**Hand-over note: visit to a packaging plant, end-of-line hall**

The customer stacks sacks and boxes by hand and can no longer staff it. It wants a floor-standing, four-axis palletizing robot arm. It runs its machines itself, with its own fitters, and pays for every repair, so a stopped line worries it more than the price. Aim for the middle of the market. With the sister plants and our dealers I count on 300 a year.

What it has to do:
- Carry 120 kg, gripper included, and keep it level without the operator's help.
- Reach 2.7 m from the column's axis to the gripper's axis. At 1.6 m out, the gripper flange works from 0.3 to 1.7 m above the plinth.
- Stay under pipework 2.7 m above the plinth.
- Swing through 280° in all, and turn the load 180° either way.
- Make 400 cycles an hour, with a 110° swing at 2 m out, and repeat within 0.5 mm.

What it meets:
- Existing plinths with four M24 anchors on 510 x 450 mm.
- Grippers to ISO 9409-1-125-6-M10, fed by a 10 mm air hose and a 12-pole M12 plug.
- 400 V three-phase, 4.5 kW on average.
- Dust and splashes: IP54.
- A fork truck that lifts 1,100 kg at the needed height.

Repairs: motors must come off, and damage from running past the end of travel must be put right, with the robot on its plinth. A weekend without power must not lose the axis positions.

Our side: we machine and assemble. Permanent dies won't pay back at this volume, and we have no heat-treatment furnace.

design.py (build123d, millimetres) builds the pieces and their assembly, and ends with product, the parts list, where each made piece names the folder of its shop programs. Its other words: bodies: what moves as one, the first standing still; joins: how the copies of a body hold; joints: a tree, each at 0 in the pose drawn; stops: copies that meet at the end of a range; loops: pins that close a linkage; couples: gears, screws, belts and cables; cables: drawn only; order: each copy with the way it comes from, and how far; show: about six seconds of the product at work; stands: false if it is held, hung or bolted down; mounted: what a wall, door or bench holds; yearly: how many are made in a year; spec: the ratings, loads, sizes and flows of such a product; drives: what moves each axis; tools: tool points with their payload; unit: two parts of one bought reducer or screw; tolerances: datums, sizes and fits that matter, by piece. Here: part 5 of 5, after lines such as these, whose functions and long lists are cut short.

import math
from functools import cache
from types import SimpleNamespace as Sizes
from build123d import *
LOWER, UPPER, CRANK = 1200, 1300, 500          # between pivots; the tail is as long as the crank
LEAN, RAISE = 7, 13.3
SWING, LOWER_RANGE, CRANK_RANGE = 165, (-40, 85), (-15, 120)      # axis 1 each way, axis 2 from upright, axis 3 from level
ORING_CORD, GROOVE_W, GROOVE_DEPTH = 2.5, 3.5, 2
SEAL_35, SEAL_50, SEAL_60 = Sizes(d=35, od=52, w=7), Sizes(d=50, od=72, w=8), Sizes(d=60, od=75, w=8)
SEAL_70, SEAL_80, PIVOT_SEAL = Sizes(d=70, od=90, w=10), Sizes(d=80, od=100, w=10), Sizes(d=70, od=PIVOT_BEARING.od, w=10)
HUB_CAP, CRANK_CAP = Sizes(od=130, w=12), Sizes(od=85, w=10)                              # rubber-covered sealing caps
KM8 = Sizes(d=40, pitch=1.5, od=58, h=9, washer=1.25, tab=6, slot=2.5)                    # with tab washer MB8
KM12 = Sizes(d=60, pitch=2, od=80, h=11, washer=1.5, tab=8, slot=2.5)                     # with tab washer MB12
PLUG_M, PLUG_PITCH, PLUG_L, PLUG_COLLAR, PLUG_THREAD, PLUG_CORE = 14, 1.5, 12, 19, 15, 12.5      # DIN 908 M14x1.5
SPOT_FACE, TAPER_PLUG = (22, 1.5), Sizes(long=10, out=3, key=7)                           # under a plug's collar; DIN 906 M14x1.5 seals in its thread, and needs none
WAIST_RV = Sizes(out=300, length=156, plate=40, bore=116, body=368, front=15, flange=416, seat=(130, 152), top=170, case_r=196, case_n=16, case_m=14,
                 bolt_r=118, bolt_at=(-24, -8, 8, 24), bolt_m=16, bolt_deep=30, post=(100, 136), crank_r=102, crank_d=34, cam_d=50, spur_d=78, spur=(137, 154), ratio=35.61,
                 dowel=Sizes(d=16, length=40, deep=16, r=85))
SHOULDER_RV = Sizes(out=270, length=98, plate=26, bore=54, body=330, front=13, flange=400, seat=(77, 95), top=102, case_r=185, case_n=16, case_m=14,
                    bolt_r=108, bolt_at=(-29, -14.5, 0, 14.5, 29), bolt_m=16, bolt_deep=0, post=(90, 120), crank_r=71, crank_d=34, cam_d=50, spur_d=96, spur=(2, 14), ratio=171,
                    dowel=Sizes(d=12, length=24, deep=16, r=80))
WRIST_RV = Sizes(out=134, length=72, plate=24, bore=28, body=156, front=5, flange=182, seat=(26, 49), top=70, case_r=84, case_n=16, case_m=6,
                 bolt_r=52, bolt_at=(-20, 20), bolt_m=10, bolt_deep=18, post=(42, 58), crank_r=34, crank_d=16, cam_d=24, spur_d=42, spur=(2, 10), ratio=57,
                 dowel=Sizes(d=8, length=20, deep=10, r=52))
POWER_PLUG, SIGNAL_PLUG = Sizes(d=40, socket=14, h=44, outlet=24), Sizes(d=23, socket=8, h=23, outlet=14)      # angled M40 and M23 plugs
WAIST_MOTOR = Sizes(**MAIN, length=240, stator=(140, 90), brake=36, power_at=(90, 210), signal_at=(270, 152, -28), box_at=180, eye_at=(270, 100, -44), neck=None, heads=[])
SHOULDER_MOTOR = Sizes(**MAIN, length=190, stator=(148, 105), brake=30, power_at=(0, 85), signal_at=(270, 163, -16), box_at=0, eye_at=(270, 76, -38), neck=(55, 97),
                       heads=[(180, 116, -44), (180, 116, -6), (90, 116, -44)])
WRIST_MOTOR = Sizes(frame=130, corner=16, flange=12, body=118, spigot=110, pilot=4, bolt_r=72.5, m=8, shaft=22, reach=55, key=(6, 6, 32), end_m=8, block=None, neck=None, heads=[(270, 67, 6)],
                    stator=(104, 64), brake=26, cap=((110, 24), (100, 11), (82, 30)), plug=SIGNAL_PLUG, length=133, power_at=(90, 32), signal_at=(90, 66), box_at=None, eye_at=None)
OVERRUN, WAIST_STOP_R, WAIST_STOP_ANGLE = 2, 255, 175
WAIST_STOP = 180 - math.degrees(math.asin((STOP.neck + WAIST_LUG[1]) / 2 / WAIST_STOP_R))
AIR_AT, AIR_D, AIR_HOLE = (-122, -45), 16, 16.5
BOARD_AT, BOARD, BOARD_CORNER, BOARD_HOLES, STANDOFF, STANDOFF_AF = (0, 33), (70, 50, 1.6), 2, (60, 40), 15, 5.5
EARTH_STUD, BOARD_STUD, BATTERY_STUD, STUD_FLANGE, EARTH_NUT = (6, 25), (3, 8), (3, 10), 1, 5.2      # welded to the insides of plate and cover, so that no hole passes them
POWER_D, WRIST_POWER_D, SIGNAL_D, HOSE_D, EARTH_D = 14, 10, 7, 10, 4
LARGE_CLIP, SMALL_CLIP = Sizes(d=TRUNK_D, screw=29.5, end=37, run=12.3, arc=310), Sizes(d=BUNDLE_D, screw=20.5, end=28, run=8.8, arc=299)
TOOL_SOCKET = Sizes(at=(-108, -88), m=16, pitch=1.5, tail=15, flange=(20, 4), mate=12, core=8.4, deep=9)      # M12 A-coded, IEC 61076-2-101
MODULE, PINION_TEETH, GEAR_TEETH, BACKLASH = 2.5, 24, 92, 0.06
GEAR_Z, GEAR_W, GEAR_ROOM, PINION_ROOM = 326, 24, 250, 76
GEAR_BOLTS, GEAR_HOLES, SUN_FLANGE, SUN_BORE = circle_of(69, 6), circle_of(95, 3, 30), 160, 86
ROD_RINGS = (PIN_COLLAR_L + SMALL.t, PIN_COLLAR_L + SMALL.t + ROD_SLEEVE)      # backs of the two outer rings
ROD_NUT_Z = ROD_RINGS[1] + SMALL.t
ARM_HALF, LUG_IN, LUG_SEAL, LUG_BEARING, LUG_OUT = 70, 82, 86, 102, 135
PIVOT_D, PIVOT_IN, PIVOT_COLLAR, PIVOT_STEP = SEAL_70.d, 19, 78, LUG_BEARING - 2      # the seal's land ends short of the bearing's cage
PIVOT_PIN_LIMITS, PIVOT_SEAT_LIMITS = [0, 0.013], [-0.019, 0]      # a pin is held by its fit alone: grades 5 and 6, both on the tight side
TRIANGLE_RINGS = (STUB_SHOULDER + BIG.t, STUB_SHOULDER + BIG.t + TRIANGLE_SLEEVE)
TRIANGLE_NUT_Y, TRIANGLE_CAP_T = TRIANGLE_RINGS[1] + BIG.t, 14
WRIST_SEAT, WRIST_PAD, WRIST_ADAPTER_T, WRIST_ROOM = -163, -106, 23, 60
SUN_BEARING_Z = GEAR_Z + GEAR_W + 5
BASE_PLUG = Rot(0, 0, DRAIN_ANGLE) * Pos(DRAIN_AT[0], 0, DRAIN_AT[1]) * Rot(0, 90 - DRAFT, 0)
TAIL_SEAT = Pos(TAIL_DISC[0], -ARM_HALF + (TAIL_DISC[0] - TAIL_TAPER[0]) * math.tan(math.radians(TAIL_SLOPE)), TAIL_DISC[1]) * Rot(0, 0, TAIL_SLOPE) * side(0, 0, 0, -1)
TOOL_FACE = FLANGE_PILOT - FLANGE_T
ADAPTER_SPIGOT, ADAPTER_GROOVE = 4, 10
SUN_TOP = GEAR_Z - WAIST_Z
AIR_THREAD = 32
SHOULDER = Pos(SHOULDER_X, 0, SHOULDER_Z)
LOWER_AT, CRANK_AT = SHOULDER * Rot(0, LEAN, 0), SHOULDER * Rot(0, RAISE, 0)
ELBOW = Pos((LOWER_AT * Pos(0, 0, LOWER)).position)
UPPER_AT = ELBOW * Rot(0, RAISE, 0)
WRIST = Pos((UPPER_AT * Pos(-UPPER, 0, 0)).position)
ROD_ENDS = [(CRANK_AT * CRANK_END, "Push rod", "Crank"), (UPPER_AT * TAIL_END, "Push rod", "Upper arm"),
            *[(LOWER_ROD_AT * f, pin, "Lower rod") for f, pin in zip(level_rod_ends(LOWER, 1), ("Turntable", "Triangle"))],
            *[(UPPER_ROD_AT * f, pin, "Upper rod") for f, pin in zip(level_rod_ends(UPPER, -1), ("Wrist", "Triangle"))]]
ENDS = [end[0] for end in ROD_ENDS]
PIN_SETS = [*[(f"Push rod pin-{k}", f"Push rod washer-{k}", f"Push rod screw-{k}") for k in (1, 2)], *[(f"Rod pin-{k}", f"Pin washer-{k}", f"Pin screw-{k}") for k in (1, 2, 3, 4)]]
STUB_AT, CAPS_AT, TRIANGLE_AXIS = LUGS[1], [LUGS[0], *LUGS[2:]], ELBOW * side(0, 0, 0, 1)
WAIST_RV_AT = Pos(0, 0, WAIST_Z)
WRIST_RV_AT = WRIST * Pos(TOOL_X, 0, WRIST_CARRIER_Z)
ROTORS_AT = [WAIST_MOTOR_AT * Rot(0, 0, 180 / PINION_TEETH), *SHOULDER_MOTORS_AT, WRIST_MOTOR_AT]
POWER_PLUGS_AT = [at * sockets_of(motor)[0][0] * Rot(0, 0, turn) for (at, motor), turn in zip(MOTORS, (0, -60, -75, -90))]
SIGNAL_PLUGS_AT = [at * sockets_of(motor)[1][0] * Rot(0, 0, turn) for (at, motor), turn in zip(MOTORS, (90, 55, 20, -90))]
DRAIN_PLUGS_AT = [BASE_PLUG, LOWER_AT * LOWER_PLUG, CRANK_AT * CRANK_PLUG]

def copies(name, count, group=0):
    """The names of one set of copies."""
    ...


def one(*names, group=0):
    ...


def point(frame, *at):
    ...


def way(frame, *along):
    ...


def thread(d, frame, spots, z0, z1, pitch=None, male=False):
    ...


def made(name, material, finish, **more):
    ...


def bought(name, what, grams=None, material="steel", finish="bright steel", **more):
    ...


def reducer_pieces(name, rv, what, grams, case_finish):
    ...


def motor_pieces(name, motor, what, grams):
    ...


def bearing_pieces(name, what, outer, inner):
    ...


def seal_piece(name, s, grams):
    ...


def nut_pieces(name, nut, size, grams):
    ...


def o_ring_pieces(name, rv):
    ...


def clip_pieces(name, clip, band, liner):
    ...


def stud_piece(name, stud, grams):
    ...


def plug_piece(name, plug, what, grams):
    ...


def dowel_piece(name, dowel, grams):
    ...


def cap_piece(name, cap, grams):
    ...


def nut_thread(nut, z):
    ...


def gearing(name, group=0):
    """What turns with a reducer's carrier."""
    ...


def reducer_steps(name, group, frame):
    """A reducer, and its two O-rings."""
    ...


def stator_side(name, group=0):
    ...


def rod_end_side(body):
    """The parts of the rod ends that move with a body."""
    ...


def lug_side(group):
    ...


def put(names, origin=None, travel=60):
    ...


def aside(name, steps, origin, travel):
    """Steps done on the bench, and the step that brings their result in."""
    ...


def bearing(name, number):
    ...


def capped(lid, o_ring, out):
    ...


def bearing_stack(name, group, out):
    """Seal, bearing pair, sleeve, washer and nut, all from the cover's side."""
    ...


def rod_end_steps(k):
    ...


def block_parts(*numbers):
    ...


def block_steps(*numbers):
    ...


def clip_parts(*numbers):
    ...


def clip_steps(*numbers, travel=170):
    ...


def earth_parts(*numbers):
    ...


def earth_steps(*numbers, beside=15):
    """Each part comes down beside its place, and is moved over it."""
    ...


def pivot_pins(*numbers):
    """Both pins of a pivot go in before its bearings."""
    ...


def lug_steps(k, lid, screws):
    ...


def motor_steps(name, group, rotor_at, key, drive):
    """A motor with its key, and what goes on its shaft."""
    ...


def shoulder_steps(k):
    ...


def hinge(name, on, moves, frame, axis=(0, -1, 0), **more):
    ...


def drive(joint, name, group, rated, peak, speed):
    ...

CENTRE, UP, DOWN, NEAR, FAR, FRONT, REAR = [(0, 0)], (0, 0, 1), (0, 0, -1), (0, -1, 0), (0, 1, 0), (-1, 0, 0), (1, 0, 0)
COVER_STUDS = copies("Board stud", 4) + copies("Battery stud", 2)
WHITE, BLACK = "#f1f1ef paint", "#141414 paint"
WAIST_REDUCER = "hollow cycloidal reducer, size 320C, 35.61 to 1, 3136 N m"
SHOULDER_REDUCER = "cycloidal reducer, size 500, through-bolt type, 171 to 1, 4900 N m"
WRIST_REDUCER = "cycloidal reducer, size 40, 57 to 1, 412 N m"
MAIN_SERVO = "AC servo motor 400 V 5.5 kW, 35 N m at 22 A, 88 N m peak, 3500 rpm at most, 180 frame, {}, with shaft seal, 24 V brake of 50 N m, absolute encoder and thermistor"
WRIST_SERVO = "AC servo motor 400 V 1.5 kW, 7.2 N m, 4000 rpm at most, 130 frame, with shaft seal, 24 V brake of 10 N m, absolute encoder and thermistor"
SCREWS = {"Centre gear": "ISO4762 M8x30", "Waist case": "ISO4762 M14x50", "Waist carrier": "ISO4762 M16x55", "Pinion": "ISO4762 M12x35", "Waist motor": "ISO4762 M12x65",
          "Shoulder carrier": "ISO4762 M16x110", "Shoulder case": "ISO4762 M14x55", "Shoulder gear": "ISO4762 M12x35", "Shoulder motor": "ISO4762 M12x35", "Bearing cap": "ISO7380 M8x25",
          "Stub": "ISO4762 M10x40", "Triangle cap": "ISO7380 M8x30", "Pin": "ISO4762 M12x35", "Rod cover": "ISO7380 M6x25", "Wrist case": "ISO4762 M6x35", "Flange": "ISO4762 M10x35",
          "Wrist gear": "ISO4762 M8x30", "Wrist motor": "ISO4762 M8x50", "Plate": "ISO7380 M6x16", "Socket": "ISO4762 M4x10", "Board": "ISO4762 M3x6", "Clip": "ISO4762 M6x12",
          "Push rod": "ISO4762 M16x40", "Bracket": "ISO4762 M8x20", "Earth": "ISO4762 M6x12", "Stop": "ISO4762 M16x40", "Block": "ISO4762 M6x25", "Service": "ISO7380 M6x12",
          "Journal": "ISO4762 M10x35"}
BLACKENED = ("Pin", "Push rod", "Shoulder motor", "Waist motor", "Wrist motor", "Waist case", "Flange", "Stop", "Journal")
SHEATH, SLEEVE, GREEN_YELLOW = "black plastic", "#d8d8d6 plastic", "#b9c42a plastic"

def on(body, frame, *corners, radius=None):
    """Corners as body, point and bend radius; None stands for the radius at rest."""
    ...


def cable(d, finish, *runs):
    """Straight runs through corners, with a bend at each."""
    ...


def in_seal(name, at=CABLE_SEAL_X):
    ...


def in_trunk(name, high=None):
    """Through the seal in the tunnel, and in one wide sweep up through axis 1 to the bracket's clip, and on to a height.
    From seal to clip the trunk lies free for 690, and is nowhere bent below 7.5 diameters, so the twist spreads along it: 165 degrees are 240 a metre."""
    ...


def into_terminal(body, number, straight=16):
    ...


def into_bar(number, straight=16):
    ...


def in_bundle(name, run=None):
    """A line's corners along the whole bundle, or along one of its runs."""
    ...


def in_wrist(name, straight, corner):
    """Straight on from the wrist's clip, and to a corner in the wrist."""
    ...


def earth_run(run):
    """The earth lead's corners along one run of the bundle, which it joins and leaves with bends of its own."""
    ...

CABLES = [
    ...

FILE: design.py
    cable(EARTH_D, GREEN_YELLOW, into_bar(0, 41)[::-1], on("Base", Pos(), (346, -13, 85), (377, -25, 151)), into_terminal("Base", 0, 27)),
    cable(EARTH_D, GREEN_YELLOW, into_terminal("Base", 1)[::-1], on("Base", Pos(), (301, 50, 67), in_seal("earth", 294)), in_trunk("earth"), in_bundle("earth", 0)[1:-1],
          on("Turntable", Pos(), (-165, 5.5, 480), (-148, 0, 441)), into_terminal("Turntable", 2, 11)),
    cable(EARTH_D, GREEN_YELLOW, into_terminal("Turntable", 3, 13)[::-1], on("Turntable", Pos(), (-141, 11, 431)), earth_run(1), on("Lower arm", LOWER_AT, (-35, -2, 194)), into_terminal("Lower arm", 4, 40)),
    cable(EARTH_D, GREEN_YELLOW, into_terminal("Lower arm", 5, 36)[::-1], on("Lower arm", LOWER_AT, (-10, 7, 495)), earth_run(3), on("Upper arm", UPPER_AT, (-129, 3, 181)), into_terminal("Upper arm", 6, 34)),
    cable(EARTH_D, GREEN_YELLOW, into_terminal("Upper arm", 7, 39)[::-1], on("Upper arm", UPPER_AT, (-653, 46, 101)), earth_run(5)[:-1], in_wrist("earth", 8, (-125, 21, -117)), into_terminal("Wrist", 8, 18)),
]
product = {
    "name": "Four-axis palletizing robot, 120 kg",
    "yearly": 300,
    "pieces": {
        # iron castings come stress-relieved from the foundry; those in A356 come solution treated and aged to T6, and their hardness is checked before machining
        **made("Base", "cast iron", BLACK), **made("Turntable", "ductile iron", WHITE),
        **made("Lower arm", "aluminium A356", WHITE), **made("Upper arm", "aluminium A356", WHITE), **made("Wrist", "aluminium A356", WHITE), **made("Motor mount", "aluminium A356", WHITE),
        **made("Crank", "ductile iron", WHITE), **made("Push rod", "ductile iron", WHITE), **made("Triangle", "ductile iron", WHITE),
        **made("Lower rod", "ductile iron", WHITE), **made("Upper rod", "ductile iron", WHITE),
        **made("Lower arm disc", "aluminium 5052-H32", WHITE), **made("Upper arm disc", "aluminium 5052-H32", WHITE), **made("Hatch", "aluminium 5052-H32", WHITE),
        **made("Waist adapter", "aluminium 6061-T6", WHITE), **made("Wrist adapter", "aluminium 6061-T6", WHITE),
        **made("Bearing cap", "aluminium 6061-T6", WHITE), **made("Triangle cap", "aluminium 6061-T6", WHITE), **made("Rod cover", "aluminium 6061-T6", WHITE), **made("Elbow cover", "aluminium 6061-T6", WHITE),
        # both gears are finish-hobbed to grade 6 from quenched and tempered stock, and nitrided, which needs no quench and leaves the flanks as cut
        **made("Waist pinion", "alloy steel 42CrMo4", "grey steel"), **made("Centre gear", "alloy steel 42CrMo4", "grey steel"),
        **made("Rod pin", "alloy steel 42CrMo4", "bright steel", threads=nut_thread(KM8, ROD_NUT_Z)), **made("Pivot pin", "alloy steel 42CrMo4", "bright steel"), **made("Pin washer", "alloy steel 42CrMo4", "blackened steel"),
        **made("Push rod pin", "alloy steel 42CrMo4", "bright steel", threads=nut_thread(KM8, ROD_NUT_Z)), **made("Push rod washer", "alloy steel 42CrMo4", "blackened steel"),
        **made("Stop pin", "structural steel S355", "blackened steel"), **made("Stop sleeve", "rubber NBR", "black rubber"),
        **made("Harness bracket", "mild steel S235", "zinc steel"), **made("Tube guard", "acetal (POM)", "black plastic"),
        **made("Triangle stub", "alloy steel 42CrMo4", "bright steel", threads=nut_thread(KM12, TRIANGLE_NUT_Y)),
        **made("Crank journal", "steel C45", "blackened steel"), **made("Cable tube", "steel C45", "bright steel"), **made("Tool flange", "steel C45", "blackened steel"),
        **made("Rod sleeve", "steel C45", "bright steel"), **made("Triangle sleeve", "steel C45", "bright steel"),
        **made("Connector plate", "mild steel S235", BLACK), **made("Service cover", "mild steel S235", BLACK),
        **made("Stop washer", "alloy steel 42CrMo4", "blackened steel"), **made("Stop block", "aluminium 1050-H14", "aluminium"),
        **made("Gasket", "foam", "black rubber"), **made("Service gasket", "foam", "black rubber"), **made("Cable seal", "rubber NBR", "black rubber"), **made("Cable bush", "rubber NBR", "black rubber"),
        **made("Backup board", "FR4", "green"),
        **reducer_pieces("Waist", WAIST_RV, WAIST_REDUCER, 77000, "blackened steel"), **bought("Sun gear", WAIST_REDUCER, 2800, threads=thread(8, Pos(), GEAR_BOLTS, SUN_TOP, SUN_TOP - 16)),
        **reducer_pieces("Shoulder", SHOULDER_RV, SHOULDER_REDUCER, 54000, "blackened steel"), **bought("Shoulder input gear", SHOULDER_REDUCER, 900),
        **reducer_pieces("Wrist", WRIST_RV, WRIST_REDUCER, 9300, WHITE), **bought("Wrist input gear", WRIST_REDUCER, 380),
        **motor_pieces("Waist", WAIST_MOTOR, MAIN_SERVO.format("long, rotor 90 x 154"), 28000), **motor_pieces("Shoulder", SHOULDER_MOTOR, MAIN_SERVO.format("short, rotor 105 x 110"), 23000), **motor_pieces("Wrist", WRIST_MOTOR, WRIST_SERVO, 8000),
        **bearing_pieces("Rod", "taper roller bearing 30208, 40 x 80 x 19.75", 139, 281), **bearing_pieces("Pivot", "spherical roller bearing 22210 E C2, 50 x 90 x 23", 215, 385),
        **bearing_pieces("Triangle", "taper roller bearing 30212, 60 x 110 x 23.75", 290, 600), **bearing_pieces("Crank", "sealed ball bearing 6016-2RS C4, 80 x 125 x 22", 400, 450),
        **bearing_pieces("Sun", "thin section bearing 100 x 125 x 13, radial, clearance C3, 18.3 kN", 142, 165),
        **seal_piece("Tube seal", SEAL_80, 65), **seal_piece("Motor seal", SEAL_50, 37), **seal_piece("Rod seal", SEAL_60, 30), **seal_piece("Pivot seal", PIVOT_SEAL, 58), **seal_piece("Triangle seal", SEAL_70, 58),
        **seal_piece("Wrist motor seal", SEAL_35, 18), **nut_pieces("Rod", KM8, 8, 85), **nut_pieces("Triangle", KM12, 12, 160),
        "Rod O-ring": {"bought": "ORING 76x2.5"}, "Pivot O-ring": {"bought": "ORING 86x2.5"}, "Triangle O-ring": {"bought": "ORING 106x2.5"},
        **o_ring_pieces("Waist", WAIST_RV), **o_ring_pieces("Shoulder", SHOULDER_RV), **o_ring_pieces("Wrist", WRIST_RV),
        "Waist adapter O-ring": {"bought": f"ORING {PINION_ROOM + ADAPTER_GROOVE}x{ORING_CORD}"}, "Wrist adapter O-ring": {"bought": f"ORING {WRIST_ROOM + ADAPTER_GROOVE}x{ORING_CORD}"},
        "Waist screw seal": {"bought": "ORING 19x2.5"}, "Flange screw seal": {"bought": "ORING 11x1.5"},
        **dowel_piece("Waist", WAIST_RV.dowel, 47), **dowel_piece("Shoulder", SHOULDER_RV.dowel, 18), **dowel_piece("Flange", WRIST_RV.dowel, 6),
        **cap_piece("Hub", HUB_CAP, 130), **cap_piece("Crank", CRANK_CAP, 55), **bought("Shoulder case washer", "hardened washer ISO7089 M14, 300 HV, 15 x 28 x 2.5", 8.6, finish="zinc steel"),
        **bought("Pivot shim", "bearing shim ring 80 x 90 x 1", 10), **bought("Pinion washer", "extra large washer ISO7094 M12, 44 x 4", 43, finish="blackened steel"),
        **bought("Journal circlip", "shaft circlip DIN 471 80 x 2.5, groove 76.5 x 2.65", 28, "spring steel", "blackened spring steel"),
        **bought("Main key", "parallel key DIN6885 A 10 x 8 x 50, steel C45", 30), **bought("Wrist key", "parallel key DIN6885 A 6 x 6 x 32, steel C45", 9),
        **{f"{name} screw": {"bought": size, "finish": "blackened steel" if name in BLACKENED else "zinc steel"} for name, size in SCREWS.items()},
        **stud_piece("Earth", EARTH_STUD, 5.5), **stud_piece("Board", BOARD_STUD, 0.43), **stud_piece("Battery", BATTERY_STUD, 0.52),
        "Earth nut": {"bought": "ISO4032 M6"}, "Earth lock nut": {"bought": "ISO7040 M6"}, "Battery nut": {"bought": "ISO10511 M3"},
        **bought("Earth terminal", "bare crimp ring terminal M6, 4-6 mm2", 2, "copper, tinned", "tin"), **bought("Plate spacer", "steel spacer ring 6.4 x 10 x 3.5", 1.3, finish="zinc steel"),
        **bought("Earth washer", "serrated lock washer DIN 6798 A 6.4", 0.4, finish="zinc steel"), **bought("Earth bar", "brass earth bar, 6 ways with clamping screws, 1.5 to 10 mm2", 75, "brass", "brass"),
        # the plugs' seals and the sockets' gaskets are left out
        **bought("Tool socket", "A-coded M12 socket with M16x1.5 body thread, 12 poles, 30 V 1.5 A", 22, "brass", "nickel", threads=thread(TOOL_SOCKET.m, Pos(), CENTRE, 0, -TOOL_SOCKET.tail, TOOL_SOCKET.pitch, True)),
        **bought("Union seal", "flat sealing ring DIN 7603 16 x 20 x 1.5, copper", 1.4, "copper", "copper"),
        **bought("Grease plug", "screw plug M14x1.5 with captive nbr seal, DIN 3852 form E", 19, finish="zinc steel", threads=thread(PLUG_M, Pos(), CENTRE, 0, -PLUG_L, PLUG_PITCH, True)),
        **bought("Drain plug", "taper screw plug DIN 906 M14x1.5, with thread sealant", 9, finish="zinc steel", threads=thread(PLUG_M, Pos(), CENTRE, TAPER_PLUG.out, TAPER_PLUG.out - TAPER_PLUG.long, PLUG_PITCH, True)),
        **plug_piece("Power plug", POWER_PLUG, "keyed angled motor plug M40, 630 V 70 A, 4 + 2 poles", 260), **plug_piece("Wrist power plug", SIGNAL_PLUG, "keyed angled motor plug M23, 630 V 28 A, 4 + 2 poles", 70),
        **plug_piece("Encoder plug", SIGNAL_PLUG, "keyed angled signal plug M23, 12 poles", 70),
        **bought("Power socket", "keyed heavy-duty bulkhead connector, size 24B, with flange gasket, modular: 9 x 70 A, 12 x 16 A and two earth terminals", 430, "aluminium", "grey paint"),
        **bought("Signal socket", "keyed heavy-duty bulkhead connector, size 24B, with flange gasket, 64 x 10 A and shield", 380, "aluminium", "grey paint"),
        **bought("Air union", "push-in bulkhead union M16x1.5 for 10 mm hose, 10 bar", 45, "brass", "nickel", threads=thread(AIR_D, Pos(), CENTRE, 0, -AIR_THREAD, 1.5, True)),
        **bought("Air union nut", "hex lock nut M16x1.5, 19 across flats, 2.8 high", 3, "brass", "nickel", threads=thread(AIR_D, Pos(), CENTRE, 0, 2.8, 1.5)),
        **bought("Power grommet", "push-in cable grommet for a 24 hole, 15 bore, nbr", 6, "rubber", "black rubber"), **bought("Encoder grommet", "push-in cable grommet for a 16 hole, 8 bore, nbr", 3, "rubber", "black rubber"),
        **clip_pieces("Large", LARGE_CLIP, 22, 5.3), **clip_pieces("Small", SMALL_CLIP, 14.4, 3),
        **bought("Standoff", "hexagon standoff M3 x 15, female-female, 5.5 across flats, brass", 2.64, "brass", "brass", threads=thread(3, Pos(), CENTRE, 0, STANDOFF)),
        **bought("Backup battery", "primary lithium thionyl chloride battery pack 3.6 V 5.2 Ah, with fuse, lead and keyed plug", 55, "ABS", "black plastic"),
    },
    "bodies": {
        "Base": ["Base-1"],

        "Turntable": [*rod_end_side("Turntable"), *one("Tube seal", "Waist reducer case", "Waist adapter"), "Sun bearing outer ring-2", *copies("Waist case screw", 16), *stator_side("Waist"), *copies("Waist motor screw", 4),
                      *copies("Shoulder reducer case", 2), *copies("Motor mount", 2), *copies("Shoulder case washer", 32), *copies("Shoulder case screw", 32), *stator_side("Shoulder"), *stator_side("Shoulder", 1), *copies("Shoulder motor screw", 8),
                      *copies("Motor seal", 3), *copies("Grease plug", 5), *copies("Power plug", 3), *copies("Encoder plug", 3), *one("Power grommet", "Encoder grommet", "Stop pin", "Stop sleeve", "Stop washer", "Stop screw"),
                      *one("Waist case O-ring", "Waist adapter O-ring"), *copies("Shoulder case O-ring", 2), *one("Harness bracket", "Large clip band", "Large clip liner"), "Clip screw-10",
                      *copies("Bracket screw", 2), *clip_parts(0, 1), *earth_parts(2, 3)],
        "Centre gear": [*one("Centre gear", "Sun gear"), *copies("Sun bearing inner ring", 2), *copies("Centre gear screw", 6)],
        "Rotor 1": one("Waist motor rotor", "Main key", "Waist pinion", "Pinion washer", "Pinion screw"),
        "Rotor 2": [*one("Shoulder motor rotor", "Shoulder input gear", "Shoulder gear screw"), "Main key-2"],
        "Rotor 3": [*one("Shoulder motor rotor", "Shoulder input gear", "Shoulder gear screw", group=1), "Main key-3"],
        "Lower arm": [*one("Lower arm", "Crank bearing outer ring", "Bearing cap", "Elbow cover", "Triangle stub", "Triangle tab washer", "Triangle nut", "Cable bush", "Shoulder carrier O-ring"), *copies("Lower arm disc", 3), *gearing("Shoulder"),
                      *copies("Shoulder carrier screw", 15), *lug_side(0), *copies("Bearing cap screw", 4), *copies("Stub screw", 8), *copies("Triangle bearing inner ring", 2),
                      *one("Shoulder dowel", "Hub sealing cap"), "Drain plug-2", *block_parts(0, 1), *clip_parts(2, 3, 8), *earth_parts(4, 5)],
        "Crank": [*rod_end_side("Crank"), *one("Crank journal", "Crank bearing inner ring", "Journal circlip"), *copies("Journal screw", 8), *gearing("Shoulder", 1), *copies("Shoulder carrier screw", 15, 1), "Shoulder carrier O-ring-2", "Drain plug-3",
                  "Shoulder dowel-2", "Crank sealing cap-1", *block_parts(2, 3)],
        "Upper arm": [*rod_end_side("Upper arm"), *copies("Upper arm disc", 7), *copies("Hatch", 2), *copies("Pivot pin", 4), *copies("Pivot bearing inner ring", 4), "Cable bush-2",
                      *clip_parts(4, 5, 6), *earth_parts(6, 7)],
        "Push rod": rod_end_side("Push rod"),
        "Triangle": [*rod_end_side("Triangle"), *one("Triangle seal", "Triangle sleeve", "Triangle cap", "Triangle O-ring"), *copies("Triangle bearing outer ring", 2), *copies("Triangle cap screw", 4)],
        "Lower rod": rod_end_side("Lower rod"),
        "Upper rod": rod_end_side("Upper rod"),
        "Wrist": [*rod_end_side("Wrist"), *lug_side(1), *copies("Bearing cap", 3)[1:], *copies("Bearing cap screw", 12)[4:], *one("Wrist reducer case", "Wrist adapter", "Wrist motor seal", "Wrist power plug"),
                  *copies("Wrist case screw", 16), *stator_side("Wrist"), *copies("Wrist motor screw", 4), "Grease plug-6", "Encoder plug-4", *one("Air union", "Air union nut", group=1),
                  *one("Wrist case O-ring", "Wrist adapter O-ring", "Tool socket"), *clip_parts(7), *earth_parts(8)],
        "Rotor 4": one("Wrist motor rotor", "Wrist key", "Wrist input gear", "Wrist gear screw"),
        "Flange": ["Tool flange-1", *gearing("Wrist"), *copies("Flange screw", 6), *copies("Flange screw seal", 6), "Wrist carrier O-ring-1", "Grease plug-7", "Flange dowel-1"],
    },
    "joins": [
        # the covers are bedded in a soft sealant, and are prised off to reach the harness and the elbow's cap
        *[[cover, "Lower arm-1", "glue"] for cover in copies("Lower arm disc", 3) + ["Elbow cover-1"]], *[[cover, "Upper arm-1", "glue"] for cover in copies("Upper arm disc", 7) + copies("Hatch", 2)],
        *[[stud, "Connector plate-1", "weld"] for stud in copies("Earth stud", 2)], *[[stud, "Service cover-1", "weld"] for stud in COVER_STUDS],
        ["Journal circlip-1", "Crank journal-1", "snap"],
        *[[a, b, "press"] for a, b in (
            ("Cable tube-1", "Base-1"), ("Tube seal-1", "Turntable-1"), ("Tube guard-1", "Cable tube-1"), ("Tube guard-2", "Base-1"), ("Sun bearing inner ring-1", "Sun gear-1"),
            ("Sun bearing inner ring-2", "Centre gear-1"), ("Motor seal-1", "Waist adapter-1"), ("Motor seal-2", "Motor mount-1"), ("Motor seal-3", "Motor mount-2"), ("Wrist motor seal-1", "Wrist adapter-1"),
            ("Crank journal-1", "Crank-1"), ("Crank bearing inner ring-1", "Crank journal-1"), ("Triangle seal-1", "Triangle-1"),
            ("Stop sleeve-1", "Stop pin-1"), ("Cable seal-1", "Base-1"), *zip(copies("Cable bush", 2), ("Lower arm-1", "Upper arm-1")), ("Hub sealing cap-1", "Lower arm-1"), ("Crank sealing cap-1", "Crank-1"),
            ("Power grommet-1", "Turntable-1"), ("Encoder grommet-1", "Turntable-1"), *[(pin, "Push rod-1") for pin in copies("Push rod pin", 2)],
            ("Waist dowel-1", "Base-1"), ("Flange dowel-1", "Tool flange-1"), *zip(copies("Shoulder dowel", 2), one("Lower arm", "Crank")),
            *[(f"Pivot pin-{k}", "Upper arm-1") for k in range(1, 5)], *[(f"Pivot bearing inner ring-{k}", f"Pivot pin-{k}") for k in range(1, 5)],
            *[(inner, "Triangle stub-1") for inner in copies("Triangle bearing inner ring", 2)], *[(f"Rod bearing inner ring-{k + 1}", PIN_SETS[k // 2][0]) for k in range(12)],
            *zip(copies("Pivot seal", 4), ("Lower arm-1", "Lower arm-1", "Wrist-1", "Wrist-1")), *[(f"Rod seal-{k + 1}", f"{end[2]}-1") for k, end in enumerate(ROD_ENDS)])],
    ],
    "joints": [
        # the stops are met 2 degrees beyond each end of axes 1 to 3
        hinge("axis 1", "Base", "Turntable", WAIST_RV_AT, UP, range=[-SWING, SWING]),
        # the controller keeps the angle between the arms within 25 to 155 degrees; axis 3 reaches below the feet, for a robot on a pedestal, and is limited where it stands on the floor;
        # each of axes 2 and 3 is given with the other in the middle of what that allows
        hinge("axis 2", "Turntable", "Lower arm", SHOULDER, range=[LEAN + end for end in LOWER_RANGE], after={"axis 3": RAISE + 20}),
        hinge("axis 3", "Turntable", "Crank", SHOULDER, range=[RAISE + end for end in CRANK_RANGE], after={"axis 2": LEAN + sum(CRANK_RANGE) / 2}),
        hinge("axis 4", "Wrist", "Flange", WRIST_RV_AT, UP, range=[-300, 300]),
        hinge("elbow", "Lower arm", "Upper arm", ELBOW), hinge("wrist pivot", "Upper arm", "Wrist", WRIST), hinge("triangle pivot", "Lower arm", "Triangle", TRIANGLE_AXIS * Pos(0, 0, TRIANGLE_RINGS[0])),
        hinge("crank pin", "Crank", "Push rod", ENDS[0] * Pos(0, 0, ROD_RINGS[0])), hinge("anchor pin", "Turntable", "Lower rod", ENDS[2] * Pos(0, 0, ROD_RINGS[0])),
        hinge("triangle pin", "Triangle", "Upper rod", ENDS[5] * Pos(0, 0, ROD_RINGS[0])),
        hinge("centre gear", "Turntable", "Centre gear", Pos(0, 0, SUN_BEARING_Z), UP),
        *[hinge(f"rotor {k + 1}", on, f"Rotor {k + 1}", at, axis) for k, (on, at, axis) in enumerate(zip(("Turntable", "Turntable", "Turntable", "Wrist"), ROTORS_AT, (UP, NEAR, NEAR, UP)))],
    ],
    "stops": [*[{"joint": "axis 1", "at": round(end * WAIST_STOP, 1), "between": one("Stop sleeve", "Base")} for end in (-1, 1)],
              *[{"joint": f"axis {k + 2}", "at": pose + end + over, "between": [block, "Turntable-1"]} for k, (pose, ends) in enumerate(((LEAN, LOWER_RANGE), (RAISE, CRANK_RANGE)))
                for end, over, block in zip(ends[::-1], (OVERRUN, -OVERRUN), copies("Stop block", 2, k))]],
    "loops": [{"between": list(ROD_ENDS[k][1:]), "at": point(ENDS[k], 0, 0, ROD_RINGS[0]), "axis": list(NEAR)} for k in (1, 3, 4)],
    "couples": [
        {"follows": "centre gear", "drive": "axis 1", "ratio": -WAIST_RV.ratio, "between": ["Sun gear-1", "Waist crankshaft-1"], "unit": True},
        {"follows": "rotor 1", "drive": "centre gear", "ratio": -GEAR_TEETH / PINION_TEETH, "between": ["Waist pinion-1", "Centre gear-1"]},
        {"follows": "rotor 2", "drive": "axis 2", "ratio": SHOULDER_RV.ratio, "between": ["Shoulder input gear-1", "Shoulder crankshaft-1"], "unit": True},
        {"follows": "rotor 3", "drive": "axis 3", "ratio": SHOULDER_RV.ratio, "between": ["Shoulder input gear-2", "Shoulder crankshaft-4"], "unit": True},
        {"follows": "rotor 4", "drive": "axis 4", "ratio": WRIST_RV.ratio, "between": ["Wrist input gear-1", "Wrist crankshaft-1"], "unit": True},
    ],
    # motor torque x ratio x 0.8, or the reducer's rating where that is less. With the arms 25 to 155 degrees apart, holding 120 kg takes 3900 N m at most
    # on axis 2 and 2250 on axis 3; reaching full speed in 0.4 s adds 2800 and 2400. Axis 1 swings 900 kg m2 with the load drawn in to 2 m, and 2000 at full reach:
    # its peak brings these to full speed in 0.3 and 0.65 s, and its rated torque swings the first through 110 degrees in 1.5 s
    "drives": [drive("axis 1", "Waist", 0, 3100, 7800, 145), drive("axis 2", "Shoulder", 0, 4750, 12000, 110), drive("axis 3", "Shoulder", 1, 4750, 12000, 120), drive("axis 4", "Wrist", 0, 325, 980, 400)],
    "tools": [{"on": "Tool flange-1", "at": point(WRIST_RV_AT, 0, 0, TOOL_FACE), "payload_kg": 120}],
    "tolerances": {"Pivot pin": {"features": [{"at": [PIVOT_D / 2, 0, ARM_HALF - 10], "size": PIVOT_PIN_LIMITS}]},
                   "Upper arm": {"features": [{"at": [x, 10 - ARM_HALF, 0], "d": PIVOT_D, "size": PIVOT_SEAT_LIMITS} for x in (-UPPER, 0)]}},
    "cables": CABLES,
    "order": [
        # the base is built on an open stand, so that its underside is reached
        put("Base-1"), put("Cable tube-1", UP, 150), put("Tube guard-2", DOWN), put("Drain plug-1", way(BASE_PLUG), 30), put("Cable seal-1", REAR, 200), *earth_steps(0, 1),
        put(["Waist dowel-1", *copies("Waist screw seal", 12)], UP),
        *aside("turntable", [
            put("Turntable-1"), put("Tube seal-1", DOWN, 120), put(one("Power grommet", "Encoder grommet"), NEAR, 20), *earth_steps(2, 3),
            *aside("waist reducer", [*reducer_steps("Waist", 0, WAIST_RV_AT), *aside("sun gear", [
                put("Sun gear-1"), put(bearing("Sun", 1), DOWN), put("Centre gear-1", UP), put(copies("Centre gear screw", 6), UP), put(bearing("Sun", 2), UP)], UP, 60)], DOWN, 120),
            put(copies("Waist case screw", 16), DOWN), put("Grease plug-1", UP, 30)], UP, 260),
        put(copies("Waist carrier screw", 12), DOWN), put("Tube guard-1", UP),
        # the stop pin goes in and out with the robot standing: down beside the base's cone, and away under the cradle
        {"group": "stop pin", "steps": [put("Stop pin-1"), put("Stop sleeve-1", DOWN, 40)]}, {"put": ["@stop pin"], "path": [[0, 0, -100], [-4, 0, 0], [0, 0, -30], [-150, 0, 0]]},
        put("Stop washer-1", UP, 20), put("Stop screw-1", UP, 50),
        put("Harness bracket-1", UP), put(copies("Bracket screw", 2), UP), put(one("Large clip band", "Large clip liner"), FAR), put("Clip screw-10", FAR), *clip_steps(0, 1, travel=60),
        *aside("arm and crank", [put("Lower arm-1"), put("Cable bush-1", FAR, 20), put(one("Shoulder dowel", "Hub sealing cap"), NEAR), put("Drain plug-2", way(DRAIN_PLUGS_AT[1]), 30),
                                 *block_steps(0, 1), *earth_steps(4, 5), *clip_steps(2, 3, 8),
                                 *aside("crank", [put("Crank-1"), put("Crank journal-1", NEAR), put(copies("Journal screw", 8), NEAR), put(bearing("Crank", 1), NEAR), put("Journal circlip-1", NEAR, 20),
                                                  put("Drain plug-3", way(DRAIN_PLUGS_AT[2]), 30), put(["Shoulder dowel-2", "Crank sealing cap-1"], FAR), *block_steps(2, 3)], FAR, 160)], UP, 700),
        *shoulder_steps(0), *shoulder_steps(1), put(copies("Grease plug", 3)[1:], NEAR, 30), put(copies("Grease plug", 5)[3:], FAR, 30),
        # its bush goes in edgewise through the front core hole
        *aside("upper arm", [put("Upper arm-1"), {"put": ["Cable bush-2"], "path": [way(UPPER_AT, *move) for move in ((60, 0, 0), (178, 0, 12), (0, -120, 0))]},
                             *earth_steps(6, 7, beside=22), *clip_steps(4, 5, 6)], UP, 300),
        *pivot_pins(0, 1), *lug_steps(0, "Bearing cap-1", copies("Bearing cap screw", 4)), put("Elbow cover-1", NEAR, 30), *lug_steps(1, "Triangle stub-1", copies("Stub screw", 8)),
        put("Push rod-1", REAR, 200), *rod_end_steps(0), *rod_end_steps(1),
        *aside("motor 1", [*motor_steps("Waist", 0, ROTORS_AT[0], "Main key-1", []), *aside("waist adapter", [put("Waist adapter-1"), put("Motor seal-1", UP), put("Waist adapter O-ring-1", DOWN, 20)], DOWN, 100),
                           *[put(part, DOWN, 100) for part in one("Waist pinion", "Pinion washer", "Pinion screw")], put("Power plug-1", way(POWER_PLUGS_AT[0]), 25)], UP, 120),
        put(copies("Waist motor screw", 4), UP, 420),
        *aside("wrist", [
            put("Wrist-1"), put(["Air union-2", "Tool socket-1"], FAR), put("Air union nut-2", NEAR, 20), put("Grease plug-6", NEAR, 30), *earth_steps(8), *clip_steps(7),
            *aside("wrist reducer", reducer_steps("Wrist", 0, WRIST_RV_AT), DOWN, 60), put(copies("Wrist case screw", 16), DOWN),
            *aside("flange", [put("Tool flange-1"), put(["Flange dowel-1", *copies("Flange screw seal", 6)], UP), put("Grease plug-7", DOWN)], DOWN, 60), put(copies("Flange screw", 6), DOWN),
            *aside("wrist adapter", [put("Wrist adapter-1"), put("Wrist motor seal-1", UP), put("Wrist adapter O-ring-1", DOWN, 20)], UP, 200),
            *aside("motor 4", motor_steps("Wrist", 0, ROTORS_AT[3], "Wrist key-1", one("Wrist input gear", "Wrist gear screw")), UP, 200), put(copies("Wrist motor screw", 4), UP, 160)], FRONT, 200),
        *pivot_pins(2, 3), *lug_steps(2, "Bearing cap-2", copies("Bearing cap screw", 4, 1)), *lug_steps(3, "Bearing cap-3", copies("Bearing cap screw", 4, 2)),
        *aside("triangle and upper rod", [put("Triangle-1"), put("Upper rod-1", NEAR), *rod_end_steps(5)], FAR, 160),
        *bearing_stack("Triangle", 0, FAR), *capped("Triangle cap-1", "Triangle O-ring-1", FAR), put(copies("Triangle cap screw", 4), FAR), *rod_end_steps(4),
        put("Lower rod-1", FAR, 100), *rod_end_steps(2), *rod_end_steps(3),
        *[put(name, way(at), 25) for name, at in zip([*copies("Power plug", 3), "Wrist power plug-1", *copies("Encoder plug", 4)], POWER_PLUGS_AT + SIGNAL_PLUGS_AT) if name != "Power plug-1"],
        put(copies("Lower arm disc", 3) + copies("Upper arm disc", 3) + ["Hatch-1"], NEAR, 20), put(copies("Upper arm disc", 3, 1) + ["Hatch-2"], FAR, 20), put("Upper arm disc-7", way(UPPER_AT * TAIL_SEAT), 20),
        put("Gasket-1", REAR, 20), put(copies("Plate spacer", 8), REAR, 20),
        *aside("connector plate", [put("Connector plate-1"), put(copies("Earth stud", 2), FRONT, 30), put(copies("Earth nut", 2), FRONT, 30), put(one("Power socket", "Signal socket", "Union seal"), REAR),
                                   put(["Air union-1", *copies("Socket screw", 8)], REAR), put(one("Air union nut", "Earth bar"), FRONT), put(copies("Earth lock nut", 2), FRONT)], REAR, 80),
        put(copies("Plate screw", 8), REAR, 30), put("Service gasket-1", REAR, 20), put(copies("Plate spacer", 12)[8:], REAR, 20),
        *aside("service cover", [put("Service cover-1"), put(COVER_STUDS, FRONT, 30), put(["Backup battery-1", *copies("Standoff", 4)], FRONT), put("Backup board-1", FRONT),
                                 put(copies("Board screw", 4) + copies("Battery nut", 2), FRONT)], REAR, 60),
        put(copies("Service screw", 4), REAR, 30),
    ],
    # one cycle: down to the conveyor, lift, swing to the pallet, turn the load, set it down, and back
    "show": [{"move": {"axis 2": 38, "axis 3": 56}, "seconds": 1.1}, {"move": {"axis 2": 15, "axis 3": 22}, "seconds": 0.8},
             {"move": {"axis 1": 110, "axis 4": 180}, "seconds": 1.7}, {"move": {"axis 2": 66, "axis 3": 33}, "seconds": 1.1},
             {"move": {"axis 2": 15, "axis 3": 22}, "seconds": 0.9}, {"move": {"axis 1": 0, "axis 2": 0, "axis 3": 0, "axis 4": 0}, "seconds": 1.4}],
    "stands": False,
    "mounted": ["Base-1"],
    "spec": {"grams": 950000, "volts": 400, "watts": 4500, "ip": 54, "mates": [["Tool flange-1", "PCD 125"]],
             "loads": [{"on": "Tool flange-1", "newtons": 1200, "way": [0, 0, -1], "at": point(WRIST_RV_AT, 0, 0, TOOL_FACE)}]},
}
